Pallets travel between floors by freight elevator in our warehouse and our customers', and people walk a truck in and out of it all day. We want to build a driverless pallet stacker that takes over these runs.

1. Volume: 100 trucks a year.
2. Load: 1,000 kg, centred 600 mm from the fork heels, lifted 1,600 mm.
3. Pallet: EN 13698-1, 800 x 1,200 mm, picked off the floor from its 800 mm end. The two openings there are 227 mm wide and 100 mm high, on either side of a 145 mm middle block.
4. Size with a pallet aboard: at most 2,500 mm long and 1,150 mm wide, and 2,350 mm high with the load down.
5. Own mass: at most 1,300 kg, because truck and load ride in the elevator together.
6. Speed: 1.5 m/s empty, 1 m/s laden.
7. Floor: smooth indoor concrete, dry, with sills and hollows of up to 10 mm and short slopes of up to 5%, taken laden.
8. Duty: ten hours' running a day. It recharges in pauses without anyone's help.
9. It finds its way without guides laid in the floor.
10. People walk in the same aisles. It must meet ISO 3691-4, and an emergency stop must be within reach from every side.
11. Anyone on shift can take it over and walk it by hand. Someone standing at it can read its state and give it orders.
12. Cost: at most €40,000 to build, with no more than €60,000 of tooling for the whole truck.
13. Our trade is sheet metal and welding. Our mill can't take a piece longer than about a metre, and we have no press for large dies.

**Design reasoning**

**A tonne behind a short truck**

A 1,200 mm pallet in a 2,500 mm space leaves 1,300 mm for everything else. A counterbalanced truck of the full 1,300 kg would have its centre about 500 mm ahead of its front axle, and the load about 750 mm behind it. That is 650 kg m against 750, so it tips. The load must stand on legs.

Legs under the forks would share the pallet's 100 mm opening with them, and their wheels would be small for 10 mm sills. Legs outside the pallet can take 200 mm wheels. They stand 830 mm apart, 15 mm clear of the pallet on each side, and 990 mm over both.

The legs run only 445 mm past the fork heels, so they need little room beside neighbouring pallets. The price is that the load's centre lies 270 mm behind the load axle and takes weight off the drive wheel. That is this layout's main trade-off.

**Enough weight on the driven wheel**

One wheel under the body drives and steers. Two driven wheels side by side would split the same scarce weight. I estimate 6.2 kN on this tyre empty; laden it keeps 6.2 - 9.81 x 270 / 1,070 = 3.7 kN. Fixed casters could lift it in a hollow, so each caster wheel rides on a sprung rocker: 77 mm at ±9° gives ±12 mm.

The 1.5 kW motor gives 5.9 N m. Gears of 93/19 and 55/11 make 24.5 to 1, so the wheel gets 137 N m at 95% efficiency, or 1.19 kN at the 230 mm tyre. Level running laden asks about 0.41 kN (2% of 2.1 t). A 5% slope asks 1.44 kN, which is above the continuous pull but below the 3.0 kN of the 350 N m peak. At 3,050 rpm the truck makes 1.5 m/s. The 16 N m brake holds 3.4 kN at the tyre, so the laden hold on a slope, 1.6 kN with the pallet low and 1.22 at full lift, is limited by grip, not by the brake.

Turning the wheel on the spot asks about 0.6 x 6.2 kN x 75 mm / 4 = 70 N m. The steering motor's 22 N m through 144/24 teeth gives 125 N m, at 60° a second. The drive unit hangs from a four-point slewing ring under a 20 mm deck. The ring's recess and the steering motor's seat are bored in one set-up, which holds the gear distance.

**A low mast behind a high lookout**

Finding the way without floor guides takes a lidar that sees all round. It looks out between 2,074 and 2,112 mm. A one-stage mast would have to reach about 2,160 mm and would always stand in that view. A two-stage mast is about 1,490 mm high with the forks down.

One central cylinder lifts the inner mast 800 mm, and two leaf chains double that at the forks. Two cylinders at the sides would clear the middle for a driver's view, which this truck seldom needs, and would add cost. With estimated moving masses it pushes (2 x 1,142 + 124) x 9.81 = 23.6 kN. On a 50 mm bore that is 12 MPa before losses. A sensor stops the lift at 14.5 MPa and the relief valve opens at 16.

The channels are 1,330 and 1,402 mm long, too long for our mill. They are sawn from calibrated lift-mast profile. After welding, each frame is straightened and gauged, and gets one of five roller grades, 0.25 mm apart. The mast hangs by two lugs in slotted 15 mm cheeks, so its weight doesn't rest on bolt friction.

**Forks for a 100 mm opening**

The fork top lies 85 mm above the floor, 15 mm under the pallet. Each fork is 180 mm wide and clears the outer block by 14.5 mm and the middle block by 32.5. Two 20 mm plates on edge carry it, under a 6 mm folded skin. The plates alone would see 188 MPa at the apron; the skin and a 10 mm heel plate box them in.

**People in the aisle**

Four safety scanners look out 116 mm above the floor. Contact edges run round the bumper and along the legs, and a pad covers each leg's nose. A pallet on lowered forks would blind the rear scanner, and its end leads the legs by 1,200 - 445 = 755 mm, so nothing there would sense a person. Forks first, the truck therefore carries the pallet 200 mm up. Its underside is then 85 + 200 - 100 = 185 mm above the floor, and the scanner sees under it at 116. The truck lowers it only with that view clear; over the last 116 mm, about a second or more, the pallet itself hides the view. How to keep feet out from under it in that time is still open, and must be worked out before release. Only while the truck drives into a pallet on the floor may the view be filled. There it creeps at 0.1 m/s, where I estimate a 12 mm stop within the pads' 14 mm.

Stop buttons sit on the console's face and on the back of each upright. Contactor, brake and lift outputs each hang on two force-guided relays. A clear PET guard shuts the mast off from the operator's side. The fork side stays open. A cylinder clamp with its screws behind the cylinder's middle would leave the rising carriage 6 mm there, a nip for fingers. So the clamp's ears and screws sit ahead of it, and only a 5 mm wall goes round the back. With a wide notch in the carriage's yoke that leaves 25 mm (ISO 13854). At 5.6 kN a chain the yoke sees 5,600 x 47 / 5,570 = 47 MPa. Two screws, set with 2 N m, draw the clamp to the chain anchors' shelf with 2.5 kN, twice a side thrust of 1.2 kN, 5% of the cylinder's push; its walls then see about 160 MPa. Elsewhere on that side only 10 mm is left: the lowering apron passes the outer channels' tops, and the rising backrest passes the mast's head, 2 m up.

**When a person takes the handle**

A tiller steers by wire. A mechanical link would swing it about whenever the truck steers itself. A gas spring stands it upright, and the truck drives by hand only with the tiller between 45 and 80°. The console carries a 17 inch touch screen and a beacon.

**Sheet first, tools last**

At 100 a year nearly everything structural is laser-cut, folded and welded: S235 for the chassis, S355 for mast, forks and the legs' sides. That asks for flat blanks and plain bends. Hood and console face are vacuum-formed ABS, so they need draft and single-sided tools; injection moulds of that size would use up the tooling money. Only the tiller head's two shells are moulded. The gear case is sand-cast ductile iron on one core, drafted 1.5° and milled from three sides. Shafts and hubs are turned; the helical and steering gears are hobbed.

Motors, brake, bevel set, bearings, tyres, cylinder, pump, battery, controllers and sensors are bought.

**Leads across moving joints**

The traction motor's leads loop over the steering axis, where ±90° only twists them. The carriage cable runs over a pulley on the inner mast, so it follows the 2:1 lift without slack. The hose is still, because the cylinder's barrel doesn't move. The console's harness climbs inside the left upright.

**Building it and getting back in**

Weldments are painted first. Load wheels and casters follow, then the drive module from the front, the nested mast from above, pump, panel, battery, uprights, console and tiller. Side covers, front panel and hood go on last. Four screws free the hood with the tiller in place. With the upper deck off, the drive module lifts out to the front.

**Against the brief**

- Load and lift: 1,000 kg by calculation, but narrowly: with losses the lift asks about 13.3 MPa and is stopped at 14.5. The moving masses are to be weighed and the truck proof-tested. Lift met: 85 to 1,685 mm.
- Pallet: met in size, with at least 14.5 mm at each side and 15 above. Whether the truck steers into gaps that narrow by itself is to be tested.
- Size: met, at about 2,250 x 1,040 x 2,130 mm against 2,500 x 1,150 x 2,350.
- Mass: to be weighed; the estimate is 1.0 to 1.1 t.
- Speed: met drive end first, where 1 m/s laden is a controller limit; missed forks first, where the safety controller holds 0.3 m/s, or 0.1 while it drives into a pallet.
- Sills and hollows: missed from a creep, else to be tested. ±12 mm of caster travel covers 10, but at a square 10 mm edge the laden load wheels ask about 8 kN against 0.6 x 3.7 = 2.2 of grip, so they need a run-up, which a creeping truck lacks.
- Slope: to be tested. I estimate 1.6 kN of grip against 1.44 asked, and a laden hold on 7.8%, which is modest. Drive end first, it must climb with the pallet low, but more than 44 mm off the floor, as its end dips by (270 + 600) x 5% at the slope's foot.
- Dry indoor use: met with painted steel and sealed bearings.
- Ten hours: to be tested. 24 V x 210 Ah allows a 500 W average over ten hours on one charge; contact bars take 100 A, a full charge in about 2.1 hours. Charging without help isn't shown: the station that the bars meet isn't in the model yet, and has to be designed and tried with the truck.
- Guidance: to be tested on site. The lidar sees over the lowered mast, but a raised one stands in its view.
- ISO 3691-4: missed, because on the open fork side the carriage passes the channels' tops and the mast's head at 10 mm, where fingers need 25. Forks first, the rear scanner sees under the raised pallet, 185 mm against 116; that and the rest are to be tested, and how to keep feet out from under it as it comes down is still open.
- Emergency stop from every side: met at the front and both sides, where a button lies less than 200 mm in from the truck's edge; missed behind the forks. Their tips lie about 1.6 m from the nearest button, so one has to step to the truck's side.
- Hand control, screen: met; manual mode takes a key, which must stay with the shift.
- Cost: not costed, neither the €40,000 truck nor the €60,000 of tooling; both need quotes before release. Laser-cut weldments, one cylinder, unmachined mast profile and formed covers serve it.
- Shop limits: met; no long milling and no large dies.

**What comes next**

The model that follows has none of these changes yet, and all three hold up its release.

1. Work out how to keep fingers out of the two 10 mm gaps on the fork side. A guard there must let the carriage pass, and an apron set further back takes more weight off the drive wheel. Work out too how to keep feet out from under a pallet over its last 116 mm down.
2. Bring a stop button within reach from behind the forks, and try it with a pallet aboard. The legs end 755 mm short of the pallet's end and are only 250 mm high, and the carriage lies behind the load, so neither is a ready place.
3. Work out how fast it may run forks first with the pallet up, and test that run-up on a 10 mm sill. From a creep the truck lacks the grip, so ask the buyer now whether such sills can get ramps. If the speed falls short of 1 m/s, ask about slower runs too.

design.py (build123d, millimetres) builds the pieces and their assembly, and ends with product, the parts list, where each made piece names the folder of its shop programs. Its other words: bodies: what moves as one, the first standing still; joins: how the copies of a body hold; joints: a tree, each at 0 in the pose drawn; stops: copies that meet at the end of a range; loops: pins that close a linkage; couples: gears, screws, belts and cables; rolls: how it runs on the floor; springs: their two ends; cables: drawn only; order: each copy with the way it comes from, and how far; show: about six seconds of the product at work; along: threaded on before the wire is fixed; carries: the load of its use; yearly: how many are made in a year; spec: the ratings, loads, sizes and flows of such a product; drives: what moves each axis; tools: tool points with their payload. Part 1 of 6:

FILE: design.py
"""Driverless straddle stacker, 1,000 kg, 1,600 mm lift. x to the right, y from the drive end to the forks, z up."""
import functools
import math

from build123d import *


CLEAR = {3: 3.4, 4: 4.5, 5: 5.5, 6: 6.6, 8: 9, 10: 11, 12: 13.5, 16: 17.5}  # ISO 273 clearance holes
PITCH = {3: 0.5, 4: 0.7, 5: 0.8, 6: 1, 8: 1.25, 10: 1.5, 12: 1.75, 16: 2}
CIRCLIPS = {14: (13.4, 1), 16: (15.2, 1), 20: (19, 1.2), 30: (28.6, 1.5)}  # DIN 471: groove, thickness
SIDES = (-1, 1)
PIN_FIT, PRESS_FIT, TYRE_FIT = 0.03, 0.03, 0.09  # reamed over bright h9 bar; bores under pressed pins and bearing rings; rims over press-on tyres
RING_SEAT = 62 - PRESS_FIT / 2  # M7, for the outer rings of 6305 and 3206 bearings
WASHER_T, SHIM = 1.6, 0.5
EDGE_BREAK = 0.5  # radius of the cut edges that a hand meets; they are dressed at the bench before coating

# Chassis
HALF, BODY_L, CORNER_R, GROUND = 445, 700, 150, 35
SKIRT_T, SKIRT_LOW, SKIRT_TOP = 8, 45, 270
BULKHEAD_T, SHOULDER_Z = 12, 690
BACK = BODY_L + BULKHEAD_T
WEB_X, WEB_T, SIDE_DECK_T = 195, 20, 12
BAY_X = WEB_X + WEB_T
POST_X, POST_Y, POST_W, POST_H, POST_T, BRIDGE_T = 436, 448, 120, 60, 6, 15
POST_FRONT, POST_BACK = POST_Y - POST_W / 2, POST_Y + POST_W / 2
BRIDGE_Z, BRIDGE_BACK, UPPER_T, UPPER_SCREWS = 825, 496, 12, [(s * 200, y) for s in SIDES for y in (406, 478)]
UPPER_TOP = BRIDGE_Z + UPPER_T
POST_L = BRIDGE_Z - BRIDGE_T - SKIRT_TOP
WAY_D, DECK_WAYS = 46, [(285, 455), (345, 455)]  # cable and hose ways in each side deck
BULKHEAD_WAYS, EDGE_WAY = [(-285, 110), (285, 80)], (455, 62)
LEG_OUT, LEG_TOP, LEG_TIP, LEG_T, LEG_SKIN, LEG_NOSE_R = 495, 250, 1405, 10, 6, 60
LEG_IN = 415  # an 800 mm pallet goes between the legs with 15 to spare on each side
MAST_X, FRAME_T, FRAME_TOP, FRAME_BACK = 385, 15, 760, 920
MAST_SHIM = 3  # picked from 1 to 5 thick to fill the gap as welded
CHEEK_X = MAST_X + MAST_SHIM
LOAD_Y, LOAD_D, LOAD_HUB, LOAD_W = LEG_TIP - 115, 200, 160, 50  # right in the leg's nose, which keeps weight on the drive wheel
LEG_GAP, LOAD_X = LEG_OUT - LEG_IN - 2 * LEG_T, (LEG_IN + LEG_OUT) / 2
BUMPER_NOSE, BUMPER_BOW, BUMPER_R, BUMPER_TOP, BAND_T, SHELF_T, EDGE_T, EDGE_END = -65, 7, 160, 85, 5, 6, 25, LEG_TIP - 10
BUMPER_CROWN_R = 1500
NOSE_EDGE_Z, NOSE_LEAD_Z, NOSE_WAY = (45, 190), 158, (467, 62)  # contact pads on the legs' noses
DUCT_D, DUCT_WALL, DUCT_NOSE_Z, DUCT_HEEL_Z = 12, 1.5, 172, 130  # a steel duct under each leg's top takes the pad's lead over the wheel
DUCT_R, DUCT_Y, DUCT_Z = (size - LEG_SKIN - DUCT_D / 2 for size in (LEG_NOSE_R, LEG_TIP, LEG_TOP))
DUCT_PATH = [(DUCT_Y, DUCT_NOSE_Z), (DUCT_Y, DUCT_Z), (BACK + 40, DUCT_Z), (BACK + 40, DUCT_HEEL_Z)]
LUG_T, LUG_OUT = 10, 27
BUMPER_LUGS = [(-170, 0, 180), (170, 0, 180), *[(s * HALF, y, -90 * s) for s in SIDES for y in (210, 560)]]  # x, y, way out
BUMPER_SCREWS = [(x - LUG_OUT * math.sin(math.radians(a)), y + LUG_OUT * math.cos(math.radians(a))) for x, y, a in BUMPER_LUGS]
VISOR_W, VISOR_T, VISOR_END_T, VISOR_PATH = 530, 3, 15, [(-47, 128), (-47, 154, 4), (0, 213)]
VISOR_SCREWS = [(s * (VISOR_W - VISOR_END_T) / 2, 138) for s in SIDES]
# Four 270 degree safety scanners of the Hokuyo UAM-05LP's size hang by their bases and scan 116 above the floor.
SCANNER_W, SCANNER_H, SCANNER_BODY, SCANNER_Z, SCAN_Z, SCANNER_SCREWS = 80, 95, 52, 183, 116, [(-30, 0), (30, 0)]
# The side ones stand out of the skirt and well forward, so that they look along the legs and the load; the front one looks through a slot under the visor.
SIDE_SCANNER_Y, SCANNER_OUT, SCAN_SLOT = 300, 20, (300, 26)
EAR_T, EAR_HALF, EAR_DROP, EAR_SCREWS = 4, 66, 42, [(-55, -27), (55, -27)]
CHARGE_Y, CHARGE_Z, CHARGE_T, BAR_T, BAR_V, BAR_SCREW_U = 450, 180, 15, 6, 28, 30
CHARGE_SCREWS = [(-62, 0), (62, 0)]
# The 100 A pass from each bar through its brazed copper post to a lug that is screwed onto it with 10 N m, metal on metal; the sunk screws only hold the bar.
TERMINAL_D, TERMINAL_SPIGOT, TERMINAL_IN, LUG_PALM, LUG_REACH, LUG_L, SUNK_HEAD = 20, 14, 8, 2.5, 15, 22, 13.44
BATTERY_W, BATTERY_D, BATTERY_H, POLE_H, TRAY_T, CLAMP_X, CLAMP_RISE = 650, 190, 440, 14, 3, 280, 32
BATTERY_TOP = SKIRT_TOP + TRAY_T + BATTERY_H

# Covers
COVER_T, SEAM_X, RED_FRONT, RED_TOP, RED_REAR, RED_R = 3, 270, 655, 872, 842, 160
RED_EDGE = [(30, RED_FRONT, 50), (165, RED_TOP, 170)]  # y, z, radius of the side covers' rising edge
PANEL_SCREWS = [(-172, 602), (172, 602)]
SEAM_CORNER_R, COVER_CHAMFER = 2, 0.4
STAY_T, STAY_FOOT_Y = 6, 45
TAB_T, TAB_X, TAB_FRONT_Z, TAB_REAR_Z = 4, 415, 740, 600
# A side cover slides in under three studs; one screw behind the front panel and one in the bulkhead hold it.
RIB_SCREW, RIB_STUDS, STUD_D = (320, 27), [(420, 160), (420, 350)], 8
HOOD_WALL, HOOD_TOP, HOOD_RIM, HOOD_BACK, CROWN_X = 3, 880, 640, 376, (228, 276)
# The rings that the hood flows through: half width, front, crown ahead of it, corner radius, back, height in front, height at the sides
HOOD_RINGS = [(440, 5, 0, 145, 480, 625, 625), (428, 17, 2, 138, 468, 770, 870), (426, 100, 60, 80, 450, HOOD_TOP, HOOD_TOP), (385, 240, 90, 60, 430, HOOD_TOP, HOOD_TOP)]
HOOD_SCREWS = [(s * x, y) for s in SIDES for x, y in ((130, 225), (260, 345))]
# The hood's bay is open to the rear, so four screws free it with tiller and isolator in place; a plate that stays on the truck fills the bay.
HOOD_BAY, HOOD_BAY_R = [(68, 160), (68, 288), (244, 288)], 16
TILLER_PLATE_SCREWS = [(s * x, y) for s in SIDES for x, y in ((52, 178), (150, 345))]
LID_T, LID_HALF, LID_Z = 2, 373, HOOD_TOP - HOOD_WALL
LID_PILLARS, LID_REAR = [(k * 250, POST_Y) for k in (-1, 0, 1)], [(s * 250, BODY_L + BULKHEAD_T / 2) for s in SIDES]
ISOLATOR, ISOLATOR_SCREWS, KNOB_Z = (205, 330), [(-26, 0), (26, 0)], 895

# Uprights and console
UP_IN, UP_OUT, UP_FRONT, UP_BACK, UP_T, STRIP_T, FOOT_T, FOOT_IN, PAD_T, COVE_R = 376, 440, 380, 515, 4, 3, 12, 328, 10, 66
UP_LOW = BRIDGE_Z + FOOT_T
FLARE_Y = 215
FLARE = [(UP_FRONT, 1350, 150), (FLARE_Y, 1400, 40)]  # y, z, inner radius
FOOT_SCREWS = [(350, POST_Y + k * 40) for k in (-1, 0, 1)]
HARNESS = (406, POST_Y)
CONSOLE_W, CONSOLE_H, CONSOLE_R, CONSOLE_LOW, CASE_FRONT, CASE_T = 900, 370, 75, 1520, 150, 2.5
CONSOLE_Z, CONSOLE_TOP = CONSOLE_LOW + CONSOLE_H / 2, CONSOLE_LOW + CONSOLE_H
PAD_Z = CONSOLE_LOW - PAD_T
CONSOLE_SCREWS, CONSOLE_WAY, CONSOLE_WAY_W = [(335, 330), (335, 488)], (345, 438), 68
FACE_D, FACE_WALL, FACE_EDGE, FACE_DRAFT, FACE_GAP = 35, 3.35, 10, 3, 0.5  # the wall is what 4 mm sheet thins to
FACE_Y = CASE_FRONT - FACE_D
WALL_T, REAR_T, DOOR_T = 3, 5, 2
SCREEN_W, SCREEN_H, SCREEN_V, SCREEN_D, SCREEN_CUT = 338, 270, 13, 50, (346, 278)
SCREEN_CASE, SCREEN_CLAMPS, CLAMP_REACH = (368, 306), [(s * 187, v) for s in SIDES for v in (-115, 115)], 15  # the open frame lies behind the face, clamped to the steel wall
SCREEN_SCREWS, WALL_SCREWS = ([(u + k * math.copysign(CLAMP_REACH, u), v) for u, v in SCREEN_CLAMPS] for k in SIDES)
STOP_AT, BUTTONS, PANEL_HOLE = (-248, -12), [(243, 7 + k * 60) for k in (1, 0, -1)], 22.3  # IEC 60947-5-1 holes
REAR_STOP, STOP_PLATE_T, STOP_PLATE_SCREWS = ((UP_IN + UP_OUT) / 2, 1150), 2, [(0, -40), (0, 40)]
FACE_BOSSES = [(s * u, v) for s in SIDES for u, v in ((385, -115), (385, 115), (200, STOP_AT[1]), (300, STOP_AT[1]))]  # the inner ones take a blow on the buttons
GEAR_PILLARS, GEAR_GAP, GEAR_T = [(s * 320, v) for s in SIDES for v in (-85, 85)], 120, 6
GEAR_Y = CASE_FRONT + WALL_T + GEAR_GAP + GEAR_T
DOOR_SCREWS = [(u, s * 168) for s in SIDES for u in (-330, 0, 330)]
SIDE_LAMP = (228, 1635)
LIDAR_Y, PEDESTAL_D, PEDESTAL_T, PEDESTAL_H, RING_T = 375, 120, 3, 160, 6
BEACON, STUB_AERIAL, AERIALS = (-180, 370), (-262, 330), [(305, 320), (305, 370)]

# Electric units: width, height, depth, screw size and place on their plate
UNITS = {"Traction controller": (140, 176, 70, 6, (160, 122)), "Steering driver": (80, 130, 45, 4, (300, 120)), "Main contactor": (56, 90, 60, 5, (95, 375)),
         "Main fuse": (36, 90, 40, 5, (185, 375)), "Converter": (50, 110, 45, 4, (245, 375)), "Field hub": (60, 150, 60, 4, (312, 355)),
         "Steering fuse": (30, 90, 45, 4, (142, 375)), "Safety module": (36, 150, 80, 4, (364, 355)), "Precharge unit": (36, 70, 40, 4, (364, 115)),
         "Navigation computer": (220, 130, 60, 4, (170, 0)), "Safety controller": (110, 110, 70, 4, (-40, 0))}
UNIT_FOOT = 4
POWER_X, POWER_T, POWER_H, POWER_Y, POWER_FEET = 231, 6, 470, (60, 385), [(-274, 76), (-274, 365)]
POWER_WAYS, POWER_WAY_H = [(178, 530, 100), (312, 503, 64)], 36  # y, z and width of the panel's cable ways
DRIVE_LEADS = [(149, 9), (160, 9), (171, 9), (188, 6), (200, 6), (211, 6)]  # y and diameter: three phases, brake, the encoder's two channels
BOARD_W, BOARD_H, BOARD_T, BOARD_AT, BOARD_GAP = 120, 90, 1.6, (-215, 0), 10
BOARD_SCREWS = [(s * 55, v) for s in SIDES for v in (-40, 40)]
BOARD_PLUGS = {1: (-35, -35), 2: (0, -35), 3: (35, -35), 4: (-30, 35), 5: (0, 35), 6: (30, 35)}
PUMP_AT, PUMP_BLOCK, PUMP_T, PUMP_SCREW_U, PUMP_FOOT_Y = (315, 255, 505), 130, 10, 41, 365
PUMP_BACK = PUMP_AT[1] + PUMP_BLOCK / 2
# The rated load asks 13.3 MPa at the pump: 12.1 dead weight, 0.92 for seals, chains and rollers, 0.2 in the hose. The sensor stops the lift after 0.3 s over 14.5 (1,100 kg),
# the relief valve opens at 16, under the cylinder's 18, and lowering stops under 1.4, when forks hang up and the chains go slack.
# A flow regulator in the pump's block, behind the lowering valve, lets the forks down at 120 mm/s at most, whatever the load.
GAUGE_PORT, GAUGE_L = (42, 5), 48  # ISO 6149 M14x1.5

# Drive unit, about the steering axis
STEER_Y, WHEEL_D, WHEEL_HUB, TYRE_W = 220, 230, 190, 75
AXLE_Z = WHEEL_D / 2
HELICAL_M, MOTOR_TEETH, WHEEL_TEETH, HELIX, PINION_X = 1.5, 19, 93, 15, 87
BEVEL_M, BEVEL_SMALL, BEVEL_LARGE, BEVEL_FACE = 2.5, 11, 55, 20
STEER_M, STEER_TEETH, RING_TEETH, STEER_ANGLE, GEAR_FACE, BACKLASH = 2, 24, 144, 135, 20, 0.1
STEER_R, STEER_PILOT = STEER_M * (STEER_TEETH + RING_TEETH) / 2, 56  # the pinion passes through the motor's seat
PAN_R, PAN_ROOM, PAN_LOW, PAN_FLOOR, PAN_TOP, CASE_DRAFT = 94, 78, 234, 246, 286, 1.5
DRUM_R, DRUM_BACK, DRUM_FLOOR, DRUM_FACE, DRUM_BORE, NOSE_D = 90, 43, 55, 122, 146, 94
TAPER_W, CONE_A, CONE_B, FLANGE_X, COVER_FLANGE = 18.25, 10, 104, -17.5, 10
BEVEL_BACK, BEVEL_FRONT, CUP_SEAT, CONE_SEAT = CONE_A + TAPER_W, 72, 72 - PRESS_FIT, 35 + PRESS_FIT / 2
PINION_SEAT, PINION_BEARING_W, HELICAL_Z = 194, 20.6, 255
PINION_TOP = HELICAL_Z + GEAR_FACE - AXLE_Z
# The retainer takes the spiral pinion's thrust. Each bearing stack is gauged, and gets the spacer grade that leaves it up to 0.05 of end float.
RETAINER_T, SPACER_GRADES = 4, [0.05 * k for k in range(-2, 8)]
# The gears run in SAE 80W-90, filled to the filler's lower edge, so the helical pair dips 4 deep. Plugs: thread, pitch, place in the pan's wall or the cover.
OIL_FILLER, OIL_BREATHER, OIL_DRAIN, PLUG_L = (16, 1.5, (66, 266)), (10, 1, (12, 277)), (16, 1.5, (0, -58)), 10
GEAR_LID_T, MOTOR_PAD, SLEW_BORE, SLEW_D, SLEW_H, SLEW_STEP = 15, 3, 180, 280, 30, 3
RING_Z = PAN_TOP + GEAR_LID_T
RING_BORE, RING_SPIGOT, RING_SPIGOT_H = 172, SLEW_BORE - 0.04, 6  # the gear's spigot, turned with its bore and rim, centres it in the slewing ring
MOTOR_Z, MOTOR_D, MOTOR_L, MOTOR_FLANGE, BRAKE_L = RING_Z + MOTOR_PAD, 140, 200, 12, 57.4
SLEW_Z = RING_Z + GEAR_FACE
SLEW_PILOT = 272  # the outer ring's land sits in a recess, bored in one set-up with the steering motor's seat
DECK_Z, DECK_T, DECK_Y, DECK_HOLE = SLEW_Z + SLEW_H, 20, (-200, 220), 222
DECK_TOP = DECK_Z + DECK_T
DECK_SCREWS = [(s * (WEB_X + WEB_T / 2), y) for s in SIDES for y in (-140, 25, 190)]
SWITCH_ANGLE = 96  # the limit switches see the moving pin's edge 3 to 5 degrees earlier, just past the steering range
STOP_ANGLE, STOP_D, STOP_L, STOP_OUT = 105, 16, 50, 35
STOP_SEAT = STOP_D - PRESS_FIT

# Casters and the swivel housing that they share with the tiller
CASTER_X, CASTER_Y, CASTER_D, CASTER_W, TRAIL, CASTER_GAP, CASTER_T, CROWN_T, CASTER_TOP = 326, 200, 115, 55, 35, 64, 8, 12, 168
HOUSING_L, HOUSING_FLANGE, HOUSING_SEAT, ROW_W = 79, 14, 22.4, 23.8  # ROW_W: a 3206 bearing
CASTER_SEAT, CROWN_LOW = SKIRT_TOP - SIDE_DECK_T, CASTER_TOP - CROWN_T
# The truck stands on its drive wheel and load wheels. Each caster's wheel rides 12 up or down on a rocker, pressed by two springs with 140 N (75 to 205);
# the slot's end props the truck when it leans.
# That leaves the drive tyre 6.2 kN empty and 3.75 kN laden. At 0.6, with load transfer, it passes 1.6 kN laden (a 7.8% slope) and 1.22 kN at full lift, for 1.19 kN of rated pull.
ROCKER_L, ROCKER_H, ROCKER_NOSE, ROCKER_SWING, AXLE_SLOT = 77, 35, 34, 9, 17
ROCKER_Y, ROCKER_END, ROCKER_BEND, SEAT_T = TRAIL - ROCKER_L, ROCKER_L + 22, 9, 5
SPRING_D, SPRING_WIRE, SPRING_COILS, SPRING_FREE = 28, 2.5, 9, 97  # 2.7 N/mm
SPRING_LOW = (CASTER_D + ROCKER_H) / 2 + SEAT_T
SPRING_L = CROWN_LOW - SEAT_T - SPRING_LOW

# Mast and carriage; heights are those with the forks down
LIFT, RAISED = 1600, 420
MAST_Y, OUTER_W, OUTER_H, INNER_W, INNER_H, MAST_T, INNER_X = 865, 140, 55, 120, 50, 16, 325
# The channels are sawn from calibrated lift-mast profile, not from structural channel: parallel tracks, 0.5 over or under on their width, roots to R5, which are drawn sharp
# Each frame is straightened after welding and its tracks are gauged; it gets the one of five roller grades that leaves 0.35 to 0.6 at their narrowest.
ROLLER_GRADES, ROLLER_EDGE = (-0.5, -0.25, 0, 0.25, 0.5), 3  # on the diameter; the tread starts 6 from the web, clear of the root
SOLE_T, OUTER_TOP, INNER_LOW, INNER_TOP, HEAD_T = 20, 1385, 58, 1460, 20
OUTER_LOW = GROUND + SOLE_T
SOLE_BACK, SOLE_BAY = 840, 272  # the fork heels sink into the sole's bay
RIB_Y, RIB_H, RIB_WAY = 742, 115, 36
# The mast hangs by two lugs in the cheeks' slots and its sole bears on the bulkhead, so weight and moment don't rest on the bolts' friction.
HOOK_W, HOOK_H, HOOK_Z = 40, 75, 730
REAR_SCANNER_Y, PERCH_HALF, PERCH_T = 898, 45, 5
SCAN_ARCH = (140, 50)  # with the forks down the rear scanner looks over them, through this arch in the apron
MAST_BOLTS = [(MAST_Y + s * 30, z) for s in SIDES for z in (330, 700)]
TIE_Z, TIE_H, TIE_T, TIE_FRONT = 1095, 90, 12, 718
ANCHOR_T, SHELF_BOLTS = 25, (-115, -45, 45, 115)
# Two screws, set with 2 N m, draw the cylinder's clamp to the anchor shelf across a slit ahead of the cylinder's middle; only its thin wall reaches back toward the carriage.
HOOP_X, HOOP_WALL, HOOP_EAR, SHELF_BACK = 44, 5, (-19, -9), -21
# ISO 3691-1: a clear guard shuts the mast off from the operator, from the battery lid to above the console's underside, and round both sides.
GUARD_T, GUARD_LOW, GUARD_TOP, GUARD_BACK = 5, LID_Z + 7, 1600, 835
GUARD_SIDE_SCREWS, GUARD_FRONT_SCREWS = [(822, z) for z in (905, 1120, 1335)], [(s * 280, TIE_Z) for s in SIDES]
FINGER_GAP = 25  # ISO 13854: the inner mast's tie keeps it to the bulkhead and the fixed tie, and the chain yoke to the cylinder's clamp
INNER_TIE_Z = TIE_Z - TIE_H / 2 - FINGER_GAP - LIFT / 2 - ANCHOR_T
ROLLER_Z, ROLLER_W, ROLLER_GAP, ROLLER_LIP, ROLLER_PLAY = (130, 520), 36, 5, 4, 0.6
# A greased bronze pad in each stub takes the side thrust and keeps the roller 3 off the web; the screw behind it sets it 2 in or out.
THRUST_D, THRUST_T, THRUST_STEM, THRUST_PLAY, THRUST_SCREW_L, STUB_ROOT = 42, 5, 30, 0.2, 16, 13
THRUST_FACE = MAST_X - MAST_T - INNER_X - THRUST_PLAY
RAM_Y, RAM_D, RAM_BORE, ROD_D, RAM_TOP, PISTON_Z, PISTON_L, PORT_Z = 800, 63, 50, 40, 1135, 100, 40, 80
HANGER_X, SHEAVE_Z, CHAIN_R, CHAIN_D = 55, 1395, 50, 12
CHAIN_W, SHEAVE_GROOVE = 23.8, 26  # ISO 4347 LH0846 (BL446) over its pins; the flanges stand 1.05 times that apart, or more
# Under each anchor's load nut sit a lock nut and an ISO 1234 split pin, which goes in straight and is then opened.
ANCHOR_L, ANCHOR_NUT_H, COTTER_Z = 57, 14.8, -51
COTTER_D, COTTER_L, COTTER_LONGER, COTTER_EYE_W, COTTER_EYE_H, COTTER_GRIP, COTTER_OPEN = 3.6, 25, 4, 7.1, 8, 16, 60
CHAIN_X = HANGER_X + ROLLER_GAP + ROLLER_W / 2
PULLEY_X, PULLEY_Y, PULLEY_Z, PULLEY_R, PULLEY_W = 397, 900, 1417, 35, 16
PULLEY_MID = -PULLEY_X - PULLEY_W / 2
SADDLE_OUT = 8  # the carriage's cable saddle stands outside the pulley's plane, to pass the thickest mast shim
CABLE_GRIP, APRON_GRIP, GRIP_SCREWS = (PULLEY_Y - PULLEY_R, 930), (PULLEY_MID - SADDLE_OUT, 490), [(-10, 0), (10, 0)]
LIMIT_AT, LIMIT_SCREWS, LIMIT_T = (-365, 993), [(0, -13), (0, 13)], 12  # x, z on the left channel's front flange
LIMIT_REACH = -LIMIT_AT[0] - INNER_X - 1  # it sees the inner tie's end over the last 5 of the stroke
FORK_L, FORK_W, FORK_H, FORK_T, FORK_X, FORK_TOP, HEEL = 1150, 180, 55, 6, 195, 85, 960  # for an EN 13698-1 pallet
SPINE_T, SPINE_GAP, APRON_T, APRON_HALF, APRON_TOP, YOKE_Z, TIP_Y = 20, 100, 15, 378, 510, 300, 2088
FORK_R, NOSE_L, NOSE_R, NOSE_TAPER, NOSE_DROOP, NOSE_RISE = 14, 218, 48, 12, 2.5, 10  # the nose leads in from both sides, from above and from below
# The skin's tongue and the heel plate box the spines in and run on between their shanks: 80 MPa at the heel at rated load, 240 at the ISO 2330 proof load.
HEEL_FRONT, HEEL_PLATE_L, HEEL_PLATE_T = 870, 300, 10
WIRE_AT, WIRE_LUG_T = (-FORK_X, 815), 6
APRON_Y = HEEL - APRON_T
SPINE_OUT, SPINE_IN = FORK_X + SPINE_GAP / 2, FORK_X - SPINE_GAP / 2 - SPINE_T
TIP_Z, TIP_T, SPLITTER_AT, SPINE_WAY = 55, 8, (-FORK_X, 420), (915, 200)
HEEL_SENSOR = (-170, 115)  # it faces the end of a lifted EN 13698-1 pallet's second deck board
REST_D, REST_WALL, REST_HALF, REST_LOW, REST_TOP, REST_R, REST_BAR, REST_PITCH = 18, 2, 465, 285, 920, 55, 18, 140
# Six square bars are let into the apron: the drive's peak pull of 3 kN on the top rail stresses them to 210 MPa, and bends them 6 of the 10 to the mast's head.
REST_ROOT, REST_BARS = 25, [(k - 2.5) * REST_PITCH for k in range(6)]
REST_BAR_L = REST_TOP - REST_D / 2 - APRON_TOP + REST_ROOT

# Tiller
TILLER_Y, PIVOT_Z, YOKE_LOW, YOKE_T, YOKE_GAP, YOKE_WAY = 235, 940, 886, 6, 106.5, 13
TILT, SWIVEL = 85, 70  # the full swivel steers the wheel through 90 degrees
YOKE_W = YOKE_GAP + 2 * YOKE_T
ARM_W, ARM_D, ARM_T, ARM_R, ARM_TAIL, ARM_L, BOSS_D, BOSS_L = 100, 50, 5, 8, 34, 265, 25, 104
TILT_STOP_X, TILT_STOP_T, TILT_STOP_REACH = 32, 12, 60
TAIL_NOTCH_W, TAIL_NOTCH_H = 40, 42  # the tail swings past the keypad's cable
# ISO 3691-1: the cam covers the tilt switch only between these angles; upright or right down, traction is cut and the brake falls in.
# In that zone the reversing switch leads the bumper by 75 to 210.
DRIVE_ZONE, CAM_R, CAM_T, CAM_GAP = (45, 80), 64, 4, 2
TILT_SPOT, TILT_SWITCH_T, TILT_SCREWS = (45, 35), 12, [(10, 0), (20, 0)]  # y, z from the pivot, and the screws from there
STRUT_LOW, STRUT_HIGH, STRUT_X, STRUT_LUG_T = (-42, -35), (-42, 188), 8.5, 10  # y, z from the pivot: 223 apart upright, 149 right down
HEAD_HALF, HEAD_D, NECK_LOW, WING_LOW, GRIP_V, GRIP_D, HEAD_TOP, HEAD_WALL = 210, 66, 170, 292, 460, 28, 488, 3
HEAD_SCREWS, KEYPAD_V, KEYPAD_SCREWS = [(s * 37, v) for s in SIDES for v in (184, 238)], 416, [(0, -52), (0, 52)]
HEAD_LEAN, SHELL_SCREWS = math.tan(math.radians(1.5)), [(s * u, v) for s in SIDES for u, v in ((150, 338), (80, GRIP_V))]
NOTCH_PLAY, NOTCH_LEAN, BOSS_ROOT_R = 0.3, 3, 1  # the arm's notch leans, so that the mould shuts on a slope
FINGER_Z, FINGER_ROOT = 856, 8


def polar(r, angle, about=(0, 0)):
    return about[0] + r * math.cos(math.radians(angle)), about[1] + r * math.sin(math.radians(angle))


def bolt_circle(d, count, start=0):
    return [polar(d / 2, start + 360 * k / count) for k in range(count)]


# Hole patterns
WHEEL_BOLTS, COVER_SCREWS, RETAINER_SCREWS = bolt_circle(68, 5), bolt_circle(164, 6), [polar(37, a) for a in (65, 115, 245, 295)]
CASE_SCREWS = [*[polar(86, a) for a in (112.5, 157.5, 202.5, 247.5)], *[polar(86, a, (PINION_X, 0)) for a in (-85, -30, 30, 85)]]
CASE_DOWELS = [(PINION_X / 2, s * 86) for s in SIDES]
DOWEL_SLOT_L, DOWEL_SLOT_W = 7, 6 + PIN_FIT  # the first dowel locates the lid; the second only clocks it, in a slot that points at the first
MOTOR_SCREWS, BRAKE_SCREWS, ENCODER_SCREWS = bolt_circle(158, 4, 45), bolt_circle(112, 3, 60), bolt_circle(73, 2, 90)
SLEW_INNER, SLEW_OUTER = bolt_circle(200, 8), bolt_circle(256, 8, 22.5)
STEER_AT = polar(STEER_R, STEER_ANGLE)
STEER_SCREWS = [polar(50, 90 * k, STEER_AT) for k in range(4)]
ANGLE_AT, ANGLE_SCREWS = polar(STEER_R, -STEER_ANGLE), bolt_circle(80, 2, STEER_ANGLE)
STEER_SENSORS, STEER_STOPS = [polar(STEER_R, a) for a in (-SWITCH_ANGLE, 0, SWITCH_ANGLE)], [polar(STEER_R, s * STOP_ANGLE) for s in SIDES]
HOUSING_SCREWS, YOKE_SCREWS, TILLER_STOPS = bolt_circle(104, 4, 45), bolt_circle(32, 4, 45), [polar(s * STOP_D, -s * SWIVEL, polar(74, 90 - s * SWIVEL)) for s in SIDES]
PEDESTAL_SCREWS, LIDAR_SCREWS, BEACON_SCREWS = bolt_circle(96, 4, 45), bolt_circle(56, 3, 90), bolt_circle(54, 3, 90)


# ---------------------------------------------------------------- features that the pieces share

def outline(corners):
    """A sketch through corners (u, v) or (u, v, radius)."""
    with BuildSketch(mode=Mode.PRIVATE) as sketch:
        points = [c[:2] for c in corners]
        clockwise = sum(a[0] * b[1] - a[1] * b[0] for a, b in zip(points, points[1:] + points[:1])) < 0
        Polygon(*(points[::-1] if clockwise else points), align=None)
        for u, v, r in (c for c in corners if len(c) == 3 and c[2]):
            fillet(sketch.vertices().sort_by_distance((u, v, 0))[0], r)
    return sketch.sketch


def both_sides(right):
    """The corners of a symmetric outline from those of its right half."""
    return [*right, *[(-c[0], *c[1:]) for c in right[::-1] if c[0]]]


def box_corners(u0, u1, v0, v1, r=0):
    return [(u0, v0, r), (u1, v0, r), (u1, v1, r), (u0, v1, r)]


def centred(w, h, r=0, at=(0, 0)):
    return outline(box_corners(at[0] - w / 2, at[0] + w / 2, at[1] - h / 2, at[1] + h / 2, r))


def beside(path, t, inner=0):
    """The line t to the left of path; a corner's radius holds on the right-hand face, or inner further left where the path turns left."""
    points, line = [Vector(*c[:2]) for c in path], []
    ways = [(b - a).normalized() for a, b in zip(points, points[1:])]
    for corner, p, a, b in zip(path, points, [ways[0], *ways], [*ways, ways[-1]]):
        q = p + Vector(-a.Y - b.Y, a.X + b.X) * (t / (1 + a.dot(b)))
        line.append((q.X, q.Y, corner[2] + (inner - t if a.cross(b).Z > 0 else t)) if len(corner) == 3 else (q.X, q.Y))
    return line


def folded(path, t):
    """The section of bent sheet that lies to the left of path; corners are (u, v, inner radius)."""
    return outline([*beside(path, 0, t), *beside(path, t, t)[::-1]])


def turned(corners):
    """A half section for revolving about z, through corners (diameter, z) or (diameter, z, chamfer)."""
    points, line = [Vector(c[0] / 2, c[1]) for c in corners], []
    for k, (corner, p) in enumerate(zip(corners, points)):
        line += [p + (points[j % len(points)] - p).normalized() * corner[2] for j in (k - 1, k + 1)] if len(corner) == 3 else [p]
    return Plane.XZ * outline([(p.X, p.Y) for p in line])


def sleeve(bore, d, z0, z1, edge=0.3):
    return turned([(bore, z0, edge), (d, z0, edge), (d, z1, edge), (bore, z1, edge)])


def groove(d, z, way=1):
    """Corners of a DIN 471 groove whose loaded ring face lies at z, in rising order."""
    root, t = CIRCLIPS[d]
    low, high = sorted((z, z + way * (t + 0.1)))
    return [(d, low), (root, low), (root, high), (d, high)]


def block(x0, x1, y0, y1, z0, z1, r=0, mode=Mode.ADD):
    extrude(Plane.XY.offset(z0) * outline(box_corners(x0, x1, y0, y1, r)), z1 - z0, mode=mode)


def barrel(d, z0, z1, spots=((0, 0),), plane=Plane.XY, mode=Mode.ADD):
    with Locations(*[plane.location * Pos(u, v, (z0 + z1) / 2) for u, v in spots]):
        Cylinder(d / 2, abs(z1 - z0), mode=mode)


def holes(d, spots=((0, 0),), z0=-60, z1=60, plane=Plane.XY):
    barrel(d, z0, z1, spots, plane, Mode.SUBTRACT)


def blind_threads(d, spots, face, depth, plane=Plane.XY):
    """Tapped holes from the face at that height (depth is signed), with the tap drill three pitches deeper."""
    holes(d, spots, face, face + depth, plane)
    holes(round(d - PITCH[d] + 0.01, 1), spots, face, face + depth + math.copysign(3 * PITCH[d], depth), plane)


def window(sketch, z0=-60, z1=60, plane=Plane.XY):
    extrude(plane.offset(z0) * sketch, z1 - z0, dir=plane.z_dir, mode=Mode.SUBTRACT)


def vents(spots, length):
    with BuildSketch(mode=Mode.PRIVATE) as slots:
        with Locations(*spots):
            SlotOverall(length, 6, rotation=90)
    window(slots.sketch)


def break_edges(piece, size, feature=fillet):
    """Rounds or chamfers a sheet's outline and cut-outs on both sides, but not its holes under 30 across; size 0 leaves it as the laser cuts it."""
    if not size:
        return
    rest, rims = list(piece.faces().sort_by(SortBy.AREA)), set()
    for _ in SIDES:
        skin = [rest.pop()]
        for face in skin:
            rims ^= set(face.edges())
            for edge in face.outer_wire().edges():
                onward = [f for f in rest if edge in f.edges() and f.normal_at(edge @ 0.5).dot(face.normal_at(edge @ 0.5)) > 0.999]
                skin += onward
                rest = [f for f in rest if f not in onward]
    feature([edge for edge in piece.edges() if edge in rims and not (edge.is_closed and edge.length < 30 * math.pi)], size)


def shifted(spots, at):
    return [(u + at[0], v + at[1]) for u, v in spots]


def left_and_right(spots):
    return [(s * u, v) for s in SIDES for u, v in spots]


def key_seat(d, w, depth, z, length):
    """A DIN 6885 seat on the +x side of a shaft."""
    with BuildSketch(mode=Mode.PRIVATE) as slot:
        with Locations((0, z)):
            SlotOverall(length, w, rotation=90)
    window(slot.sketch, d / 2 - depth, d, Plane.YZ)


def flank(m, teeth, r, helix=0, shift=0, backlash=BACKLASH):
    """Half the angle of a 20 degree involute tooth at radius r, in radians."""
    lean = math.cos(math.radians(helix))
    pitch, pressure = m * teeth / lean / 2, math.atan(math.tan(math.radians(20)) / lean)
    here = math.acos(min(pitch * math.cos(pressure) / r, 1))
    return (math.pi / 2 + 2 * shift * math.tan(math.radians(20))) / teeth - backlash / pitch / 2 + math.tan(pressure) - pressure - math.tan(here) + here


def gear_teeth(m, teeth, z0, z1, helix=0):
    """A toothed disc with a tooth on +x at mid height."""
    pitch = m * teeth / math.cos(math.radians(helix)) / 2
    twist = math.degrees((z1 - z0) * math.tan(math.radians(helix)) / pitch)
    base = pitch * math.cos(math.atan(math.tan(math.radians(20)) / math.cos(math.radians(helix))))
    root, tip = pitch - 1.25 * m, pitch + m
    foot = max(root, base)
    at = lambda k, r, side: (*polar(r, 360 * k / teeth - twist / 2 + side * math.degrees(flank(m, teeth, r, helix))), z0)
    edges = []
    for k in range(teeth):
        for side in SIDES:
            edges.append(Edge.make_three_point_arc(at(k, foot, side), at(k, (foot + tip) / 2, side), at(k, tip, side)))
            if foot > root:
                edges.append(Edge.make_line(at(k, root, side), at(k, foot, side)))
        edges += [Edge.make_line(at(k, tip, -1), at(k, tip, 1)), Edge.make_line(at(k, root, 1), at(k + 1, root, -1))]
    face = Face(Wire(edges))
    return Solid.extrude_linear_with_rotation(face, (0, 0, z0), (0, 0, z1 - z0), twist) if helix else Solid.extrude(face, (0, 0, z1 - z0))


def bevel_teeth(teeth, mate, shift):
    """The toothed rim of a bevel gear whose apex is the origin, lying along +z, with a tooth on +x."""
    cone, slant = math.atan(teeth / mate), BEVEL_M * math.hypot(teeth, mate) / 2
    virtual, inner = teeth / math.cos(cone), 1 - BEVEL_FACE / slant
    pitch = BEVEL_M * virtual / 2
    root, tip = pitch - (1.25 - shift) * BEVEL_M, pitch + (1 + shift) * BEVEL_M
    height = lambda r: slant * math.cos(cone) - (r - pitch) * math.sin(cone)
    corners = []
    for side in SIDES:
        for r in [root - 0.5, *[pitch + (tip - pitch) * f for f in ((-0.2, 0.2, 0.6, 1) if shift > 0 else (1,))]][::-side]:
            turn = side * flank(BEVEL_M, virtual, r, shift=shift, backlash=0.15) / math.cos(cone)
            p = Vector(r * math.cos(cone) * math.cos(turn), r * math.cos(cone) * math.sin(turn), height(r))
            corners.append(p * (slant / p.dot(Vector(math.sin(cone), 0, math.cos(cone)))))
    tooth = Solid.make_loft([Wire.make_polygon([p * f for p in corners]) for f in (1, inner)], True)
    d, z = 2 * root * math.cos(cone), height(root)
    return [tooth.rotate(Axis.Z, 360 * k / teeth) for k in range(teeth)], [(d * f, z * f) for f in (inner - 0.01, 1.01)]


# ---------------------------------------------------------------- chassis

def make_skirt(edge_break=EDGE_BREAK):
    inner = CORNER_R - SKIRT_T
    scanner = centred(SCANNER_W + 6, SCANNER_H + 6, 4, (0, SCANNER_Z - SCANNER_H / 2))
    with BuildPart() as skirt:
        extrude(Plane.XY.offset(SKIRT_LOW) * folded([(-HALF, BODY_L), (-HALF, 0, inner), (HALF, 0, inner), (HALF, BODY_L)], SKIRT_T), SKIRT_TOP - SKIRT_LOW)
        for opening in (scanner, centred(*SCAN_SLOT, 8, (0, SCAN_Z)), centred(2 * EAR_HALF + 6, 15, 4, (0, SCANNER_Z + EAR_T / 2))):
            window(opening, plane=Plane.XZ)
        holes(5, shifted(EAR_SCREWS, (0, SCANNER_Z)), plane=Plane.XZ)
        holes(6, VISOR_SCREWS, plane=Plane.XZ)
        window(Pos(SIDE_SCANNER_Y, 0) * scanner, -HALF, HALF, Plane.YZ)
        holes(5, shifted(EAR_SCREWS, (SIDE_SCANNER_Y, SCANNER_Z)), -HALF, HALF, Plane.YZ)
        holes(12, [EDGE_WAY], -HALF, HALF, Plane.YZ)
        window(centred(96, 90, 8, (CHARGE_Y, CHARGE_Z)), 0, HALF, Plane.YZ)
        holes(6, shifted(CHARGE_SCREWS, (CHARGE_Y, CHARGE_Z)), 0, HALF, Plane.YZ)
        break_edges(skirt, edge_break)
    return skirt.part


def make_bulkhead(edge_break=EDGE_BREAK):
    with BuildPart() as plate:
        extrude(outline(both_sides([(LEG_OUT, GROUND), (LEG_OUT, LEG_TOP), (HALF, LEG_TOP, 6), (HALF, SHOULDER_Z, 6), (LID_HALF, SHOULDER_Z, 6), (LID_HALF, LID_Z, 10)])), BULKHEAD_T)
        holes(WAY_D, BULKHEAD_WAYS)
        holes(14, left_and_right([NOSE_WAY]))
        holes(CLEAR[6], left_and_right([(TAB_X, TAB_REAR_Z)]))
        holes(8, left_and_right([(CLAMP_X, BATTERY_TOP + CLAMP_RISE)]))
        blind_threads(6, [(x, BULKHEAD_T / 2) for x, _ in LID_REAR], -LID_Z, 14, Plane.XZ)
        break_edges(plate, edge_break)
    return plate.part


def make_web(edge_break=EDGE_BREAK):
    with BuildPart() as plate:
        extrude(outline([(SKIRT_T, SKIRT_LOW), (BODY_L, SKIRT_LOW), (BODY_L, SKIRT_TOP), (POST_BACK, SKIRT_TOP), (POST_BACK, DECK_Z, 10),
                         (COVER_T, DECK_Z), (COVER_T, SKIRT_TOP + 1), (SKIRT_T, SKIRT_TOP + 1)]), WEB_T)  # the step backs the front panel
        window(centred(220, 110, 40, (540, 155)))
        window(centred(260, 110, 40, (200, 155)))
        blind_threads(10, [(STEER_Y + y, WEB_T / 2) for x, y in DECK_SCREWS if x > 0], -DECK_Z, 24, Plane.XZ)
        break_edges(plate, edge_break)
    return plate.part


def make_side_deck():
    """One plate for both bays: it has the holes of the pump's bracket and of the power panel."""
    with BuildPart() as plate:
        extrude(outline([(BAY_X, SKIRT_T), (HALF - SKIRT_T, SKIRT_T, CORNER_R - SKIRT_T), (HALF - SKIRT_T, BODY_L), (BAY_X, BODY_L)]), SIDE_DECK_T)
        holes(8, shifted(HOUSING_SCREWS, (CASTER_X, CASTER_Y)))
        holes(WAY_D, DECK_WAYS)
        holes(6, [RIB_SCREW, *RIB_STUDS])
        holes(8, [(-POWER_FEET[0][0], POWER_FEET[0][1]), *[(PUMP_AT[0] + s * PUMP_SCREW_U, PUMP_FOOT_Y) for s in SIDES]])
    return plate.part


def channel(w, h, t):
    return outline(both_sides([(w / 2, 0), (w / 2, h), (w / 2 - t, h), (w / 2 - t, t)]))


def make_post():
    with BuildPart() as post:
        extrude(channel(POST_W, POST_H, POST_T), POST_L)
        holes(6, [(POST_X - TAB_X, TAB_FRONT_Z - SKIRT_TOP)], -POST_W, POST_W, Plane.YZ)
    return post.part


def make_bridge():
    with BuildPart() as plate:
        extrude(outline(both_sides([(POST_X, POST_FRONT, 3), (POST_X, POST_BACK, 3), (FOOT_IN + 12, POST_BACK), (FOOT_IN, BRIDGE_BACK)])), BRIDGE_T)
        holes(10, [*left_and_right(FOOT_SCREWS), *UPPER_SCREWS])
        for spot in left_and_right([HARNESS]):
            window(centred(30, 70, 14, spot))
    return plate.part


def make_battery_tray():
    x = BATTERY_W / 2 + 5 + TRAY_T
    with BuildPart() as tray:
        extrude(Plane.XZ * folded([(-x, 45), (-x, 0, 4), (x, 0, 4), (x, 45)], TRAY_T), BATTERY_D)
    return tray.part


def make_mast_cheek(edge_break=EDGE_BREAK):
    slot = [(HOOK_W / 2 + 0.2, HOOK_Z), (HOOK_W / 2 + 0.2, FRAME_TOP - 10), (HOOK_W / 2 + 5, FRAME_TOP)]
    with BuildPart() as plate:
        extrude(outline([(BACK, GROUND), (FRAME_BACK, GROUND), (FRAME_BACK, FRAME_TOP, 15), (BACK, FRAME_TOP)]), FRAME_T)
        window(Pos(MAST_Y, 0) * outline(both_sides(slot)))
        holes(CLEAR[12], MAST_BOLTS)
        break_edges(plate, edge_break)
    return plate.part


def make_mast_shim():
    """Slides in from the fork side, over a row of slackened bolts."""
    half = OUTER_W / 2
    with BuildPart() as shim:
        extrude(centred(OUTER_W, 50, 4), MAST_SHIM)
        window(outline(box_corners(-OUTER_W, MAST_BOLTS[-1][0] - MAST_Y + 7, -7, 7, 6)))
        holes(8, [(half - 8, 0)])
    return shim.part


def make_leg_packer():
    with BuildPart() as plate:
        extrude(outline(box_corners(BACK, FRAME_BACK, GROUND, LEG_TOP)), LEG_IN - CHEEK_X - FRAME_T)
    return plate.part


def leg_side(bore, edge_break):
    with BuildPart() as plate:
        extrude(outline([(BACK, GROUND), (LEG_TIP, GROUND, 10), (LEG_TIP, LEG_TOP, LEG_NOSE_R), (BACK, LEG_TOP)]), LEG_T)
        holes(bore, [(LOAD_Y, LOAD_D / 2)])
        break_edges(plate, edge_break)
    return plate.part


def make_leg_wall(edge_break=EDGE_BREAK):
    return leg_side(25 + PIN_FIT, edge_break)


def make_leg_cheek(edge_break=EDGE_BREAK):
    return leg_side(20 - PRESS_FIT, edge_break)  # the axle is driven in here, so that it can't turn


def make_leg_top():
    with BuildPart() as strip:
        extrude(folded([(LEG_TIP, GROUND + 10), (LEG_TIP, LEG_TOP, LEG_NOSE_R - LEG_SKIN), (BACK, LEG_TOP)], LEG_SKIN), LEG_GAP)
        holes(10, [(NOSE_LEAD_Z, LEG_GAP / 2)], LEG_TIP - LEG_SKIN, LEG_TIP, Plane.YZ)
    return strip.part


def make_leg_sole(edge_break=EDGE_BREAK):
    with BuildPart() as plate:
        extrude(outline(box_corners(-LEG_GAP / 2, LEG_GAP / 2, 0, LOAD_Y - LOAD_D / 2 - BACK)), LEG_SKIN)
        window(centred(36, 90, 12, (0, 60)))  # the nose edge's lead is threaded through here
        break_edges(plate, edge_break)
    return plate.part


def make_lead_duct():
    with BuildPart() as duct:
        with BuildLine(Plane.YZ) as path:
            FilletPolyline(*DUCT_PATH, radius=DUCT_R)
        with BuildSketch(Plane((0, *DUCT_PATH[0]))):
            Circle(DUCT_D / 2)
            Circle(DUCT_D / 2 - DUCT_WALL, mode=Mode.SUBTRACT)
        sweep(path=path.wire())
    return duct.part


def make_bumper_lug():
    with BuildPart() as lug:
        extrude(outline([(-25, 0), (25, 0), (25, 42, 8), (-25, 42, 8)]), LUG_T)
        holes(8, [(0, LUG_OUT)])
    return lug.part


def bumper_line(end, inner=0):
    """The band's outer face from the left end to the right."""
    tip = BUMPER_NOSE - BUMPER_CROWN_R * (1 / math.cos(math.radians(BUMPER_BOW)) - 1)
    y = tip + LEG_OUT * math.tan(math.radians(BUMPER_BOW))
    return [(-LEG_OUT, end), (-LEG_OUT, y, BUMPER_R - inner), (0, tip, BUMPER_CROWN_R - inner), (LEG_OUT, y, BUMPER_R - inner), (LEG_OUT, end)]


def make_bumper_band(edge_break=EDGE_BREAK):
    with BuildPart() as band:
        extrude(folded(bumper_line(BODY_L - 2, BAND_T), BAND_T), BUMPER_TOP - GROUND)
        holes(12, shifted([EDGE_WAY], (0, -GROUND)), -LEG_OUT, 0, Plane.YZ)
        break_edges(band, edge_break)
    return band.part


def make_bumper_shelf(edge_break=EDGE_BREAK):
    x, end = HALF + 1, BODY_L - 2
    with BuildPart() as shelf:
        extrude(outline([*beside(bumper_line(end), BAND_T), (x, end), (x, -1, CORNER_R + 1), (-x, -1, CORNER_R + 1), (-x, end)]), SHELF_T)
        holes(CLEAR[8], BUMPER_SCREWS)
        break_edges(shelf, edge_break)
    return shelf.part


def make_visor(edge_break=EDGE_BREAK):
    with BuildPart() as visor:
        extrude(Plane.YZ * folded(VISOR_PATH, VISOR_T), VISOR_W / 2, both=True)
        holes(CLEAR[6], VISOR_SCREWS, plane=Plane.XZ)
        break_edges(visor, edge_break)
    return visor.part


def make_visor_end():
    with BuildPart() as plate:
        extrude(outline([*VISOR_PATH, (0, VISOR_PATH[0][1])]), VISOR_END_T)
        holes(CLEAR[6], [(VISOR_SCREWS[0][1], VISOR_END_T / 2)], plane=Plane.YZ)
    return plate.part


def make_scanner_bracket():
    """A roof that the scanner hangs under, with an ear on each side of it. At the truck's front the roof points inward."""
    with BuildPart() as bracket:
        extrude(Plane.YZ * folded([(SCANNER_OUT, -EAR_DROP), (SCANNER_OUT, EAR_T, EAR_T), (-SCANNER_W / 2, EAR_T)], EAR_T), EAR_HALF, both=True)
        fillet(bracket.edges().filter_by(Axis.Z).group_by(Axis.Y)[0], 22)
        window(outline(box_corners(-SCANNER_W / 2 - 2, SCANNER_W / 2 + 2, SCANNER_OUT - 2.75 * EAR_T, SCANNER_W, 2)))
        holes(CLEAR[5], SCANNER_SCREWS)
        holes(CLEAR[5], EAR_SCREWS, plane=Plane.XZ)
    return bracket.part


def make_charge_block():
    with BuildPart() as plate:
        extrude(centred(160, 116, 10), CHARGE_T)
        holes(CLEAR[6], [*CHARGE_SCREWS, *[(u * BAR_SCREW_U, v * BAR_V) for u in SIDES for v in SIDES]])
        holes(TERMINAL_D + 2, [(0, s * BAR_V) for s in SIDES])
    return plate.part


def make_charge_bar(sunk=True):
    with BuildPart() as bar:
        extrude(centred(130, 30, 6), BAR_T)
        holes(TERMINAL_SPIGOT)
        if sunk:
            with Locations(*[(s * BAR_SCREW_U, 0, BAR_T) for s in SIDES]):
                CounterSinkHole(CLEAR[6] / 2, SUNK_HEAD / 2 + 0.3, counter_sink_angle=90)
    return bar.part

def make_charge_post(tapped=True):
    """Its lug face lies on z = 0."""
    shoulder, depth = -TERMINAL_IN - CHARGE_T, 18
    with BuildPart() as post:
        revolve(turned([(0, shoulder - BAR_T + 0.3), (TERMINAL_SPIGOT - 0.1, shoulder - BAR_T + 0.3, 0.3), (TERMINAL_SPIGOT - 0.1, shoulder), (TERMINAL_D, shoulder), (TERMINAL_D, 0, 0.5), (0, 0)]), Axis.Z)
        if tapped:
            blind_threads(8, [(0, 0)], 0, -depth)
    return post.part


def make_battery_clamp():
    with BuildPart() as clamp:
        extrude(Plane.YZ * folded([(-BATTERY_D - 1, -40), (-BATTERY_D - 1, 0, 5), (0, 0, 5), (0, 50)], 4), 20, both=True)
        holes(CLEAR[8], [(0, CLAMP_RISE)], plane=Plane.XZ)
    return clamp.part


def make_pump_bracket():
    rise, foot = PUMP_AT[2] - SKIRT_TOP, PUMP_FOOT_Y - PUMP_BACK
    with BuildPart() as bracket:
        extrude(Plane.YZ * folded([(0, rise + 25), (0, 0, 12), (foot + 18, 0)], PUMP_T), 58, both=True)
        holes(CLEAR[10], left_and_right([(PUMP_SCREW_U, rise)]), plane=Plane.XZ)
        holes(CLEAR[8], left_and_right([(PUMP_SCREW_U, foot)]))
    return bracket.part


def unit_screws(name):
    """The fixing holes of an electric unit, from its middle: four, or two across the corners of a narrow one."""
    w, h = UNITS[name][:2]
    return [(u * (w / 2 - 10), v * (h / 2 + 9)) for u in SIDES for v in SIDES if u == v or w > 100]


POWER_UNITS, CONSOLE_UNITS = list(UNITS)[:-2], list(UNITS)[-2:]


def make_power_panel():
    with BuildPart() as panel:
        extrude(Plane.XZ.offset(-POWER_Y[1]) * folded([(-58, 0), (0, 0, 9), (0, POWER_H)], POWER_T), POWER_Y[1] - POWER_Y[0])
        holes(CLEAR[8], shifted(POWER_FEET, (POWER_X, 0)), 0, POWER_T)
        for y, z, w in POWER_WAYS:
            window(centred(w, POWER_WAY_H, 15, (y, z - SKIRT_TOP)), plane=Plane.YZ)
        for name in POWER_UNITS:
            holes(UNITS[name][3], shifted([(-u, v) for u, v in unit_screws(name)], UNITS[name][4]), -POWER_T, 0, Plane.YZ)
    return panel.part


def make_upper_deck():
    """Carries tiller, isolator and hood; with it unscrewed the drive module lifts out to the front."""
    with BuildPart() as plate:
        extrude(outline(both_sides([(100, 165, 30), (275, 295, 30), (275, BRIDGE_BACK, 10)])), UPPER_T)
        holes(CLEAR[10], UPPER_SCREWS)
        holes(54, [(0, TILLER_Y)])
        holes(8, shifted(HOUSING_SCREWS, (0, TILLER_Y)))
        holes(STOP_SEAT, shifted(TILLER_STOPS, (0, TILLER_Y)))
        holes(6, [*HOOD_SCREWS, *LID_PILLARS, *TILLER_PLATE_SCREWS])
        holes(20, [ISOLATOR])
        holes(CLEAR[5], shifted(ISOLATOR_SCREWS, ISOLATOR))
    return plate.part


# ---------------------------------------------------------------- covers

@functools.cache
def make_right_cover(edge_break=COVER_CHAMFER):
    with BuildLine() as plan:
        FilletPolyline((SEAM_X + 1, 0), (HALF, 0), (HALF, BODY_L + 20), radius=CORNER_R)
    edge = outline([(-20, SKIRT_TOP), (-20, RED_FRONT), *RED_EDGE, (BODY_L - 1, RED_REAR, RED_R), (BODY_L - 1, SKIRT_TOP)])
    skin = Shell.extrude(plan.wire(), (0, 0, HOOD_TOP)) & Solid.extrude((Plane.YZ * edge).face(), (2 * HALF, 0, 0))
    with BuildPart() as cover:
        for face in skin.faces():
            inward = face.normal_at().dot(Vector(-1, 1, 0)) > 0
            add(Solid.thicken(face, COVER_T if inward else -COVER_T))
        fillet(cover.edges().filter_by(Axis.Y).group_by(Axis.X)[0], SEAM_CORNER_R)
        break_edges(cover, edge_break, chamfer)
    return cover.part


def make_left_cover(edge_break=COVER_CHAMFER):
    with BuildPart() as cover:
        mirror(make_right_cover(edge_break), Plane.YZ)
    return cover.part


def stud_slot(spot=(0, 0)):
    """Open and flared toward -x."""
    r = STUD_D / 2 + 0.25
    window(Pos(*spot) * outline([(r, -r, r - 0.25), (r, r, r - 0.25), (-r, r), (-20, r + 4), (-20, -r - 4), (-r, -r)]))


def make_cover_rib():
    with BuildPart() as rib:
        extrude(folded([(SEAM_X + 20, COVER_T), (HALF - COVER_T, COVER_T, CORNER_R - COVER_T - 36), (HALF - COVER_T, 368)], 36), TAB_T)
        holes(CLEAR[6], [RIB_SCREW])
        for spot in RIB_STUDS:
            stud_slot(spot)
    return rib.part


def cover_tab(t):
    with BuildPart() as tab:
        extrude(outline([(-14, -20, 5), (HALF - COVER_T - TAB_X, -20), (HALF - COVER_T - TAB_X, 20), (-14, 20, 5)]), t)
    return tab.part


def make_front_tab():
    with BuildPart() as tab:
        add(cover_tab(TAB_T))
        stud_slot()
    return tab.part


def make_rear_tab():
    with BuildPart() as tab:
        add(cover_tab(2 * TAB_T))
        holes(6)
    return tab.part


def make_cover_shoulder():
    rise = (RED_TOP - RED_REAR) * (BODY_L - UP_BACK - 3) / (BODY_L - 1 - RED_EDGE[1][0])
    with BuildPart() as strip:
        extrude(folded([(BODY_L - 1, SHOULDER_Z - 10), (BODY_L - 1, RED_REAR, RED_R - COVER_T), (UP_BACK + 2, RED_REAR + rise)], COVER_T), HALF - COVER_T - UP_IN)
    return strip.part


def make_front_panel(edge_break=EDGE_BREAK):
    with BuildPart() as panel:
        extrude(outline(box_corners(1 - SEAM_X, SEAM_X - 1, SKIRT_TOP, RED_FRONT, SEAM_CORNER_R)), COVER_T)
        holes(CLEAR[6], PANEL_SCREWS)
        break_edges(panel, edge_break)
    return panel.part
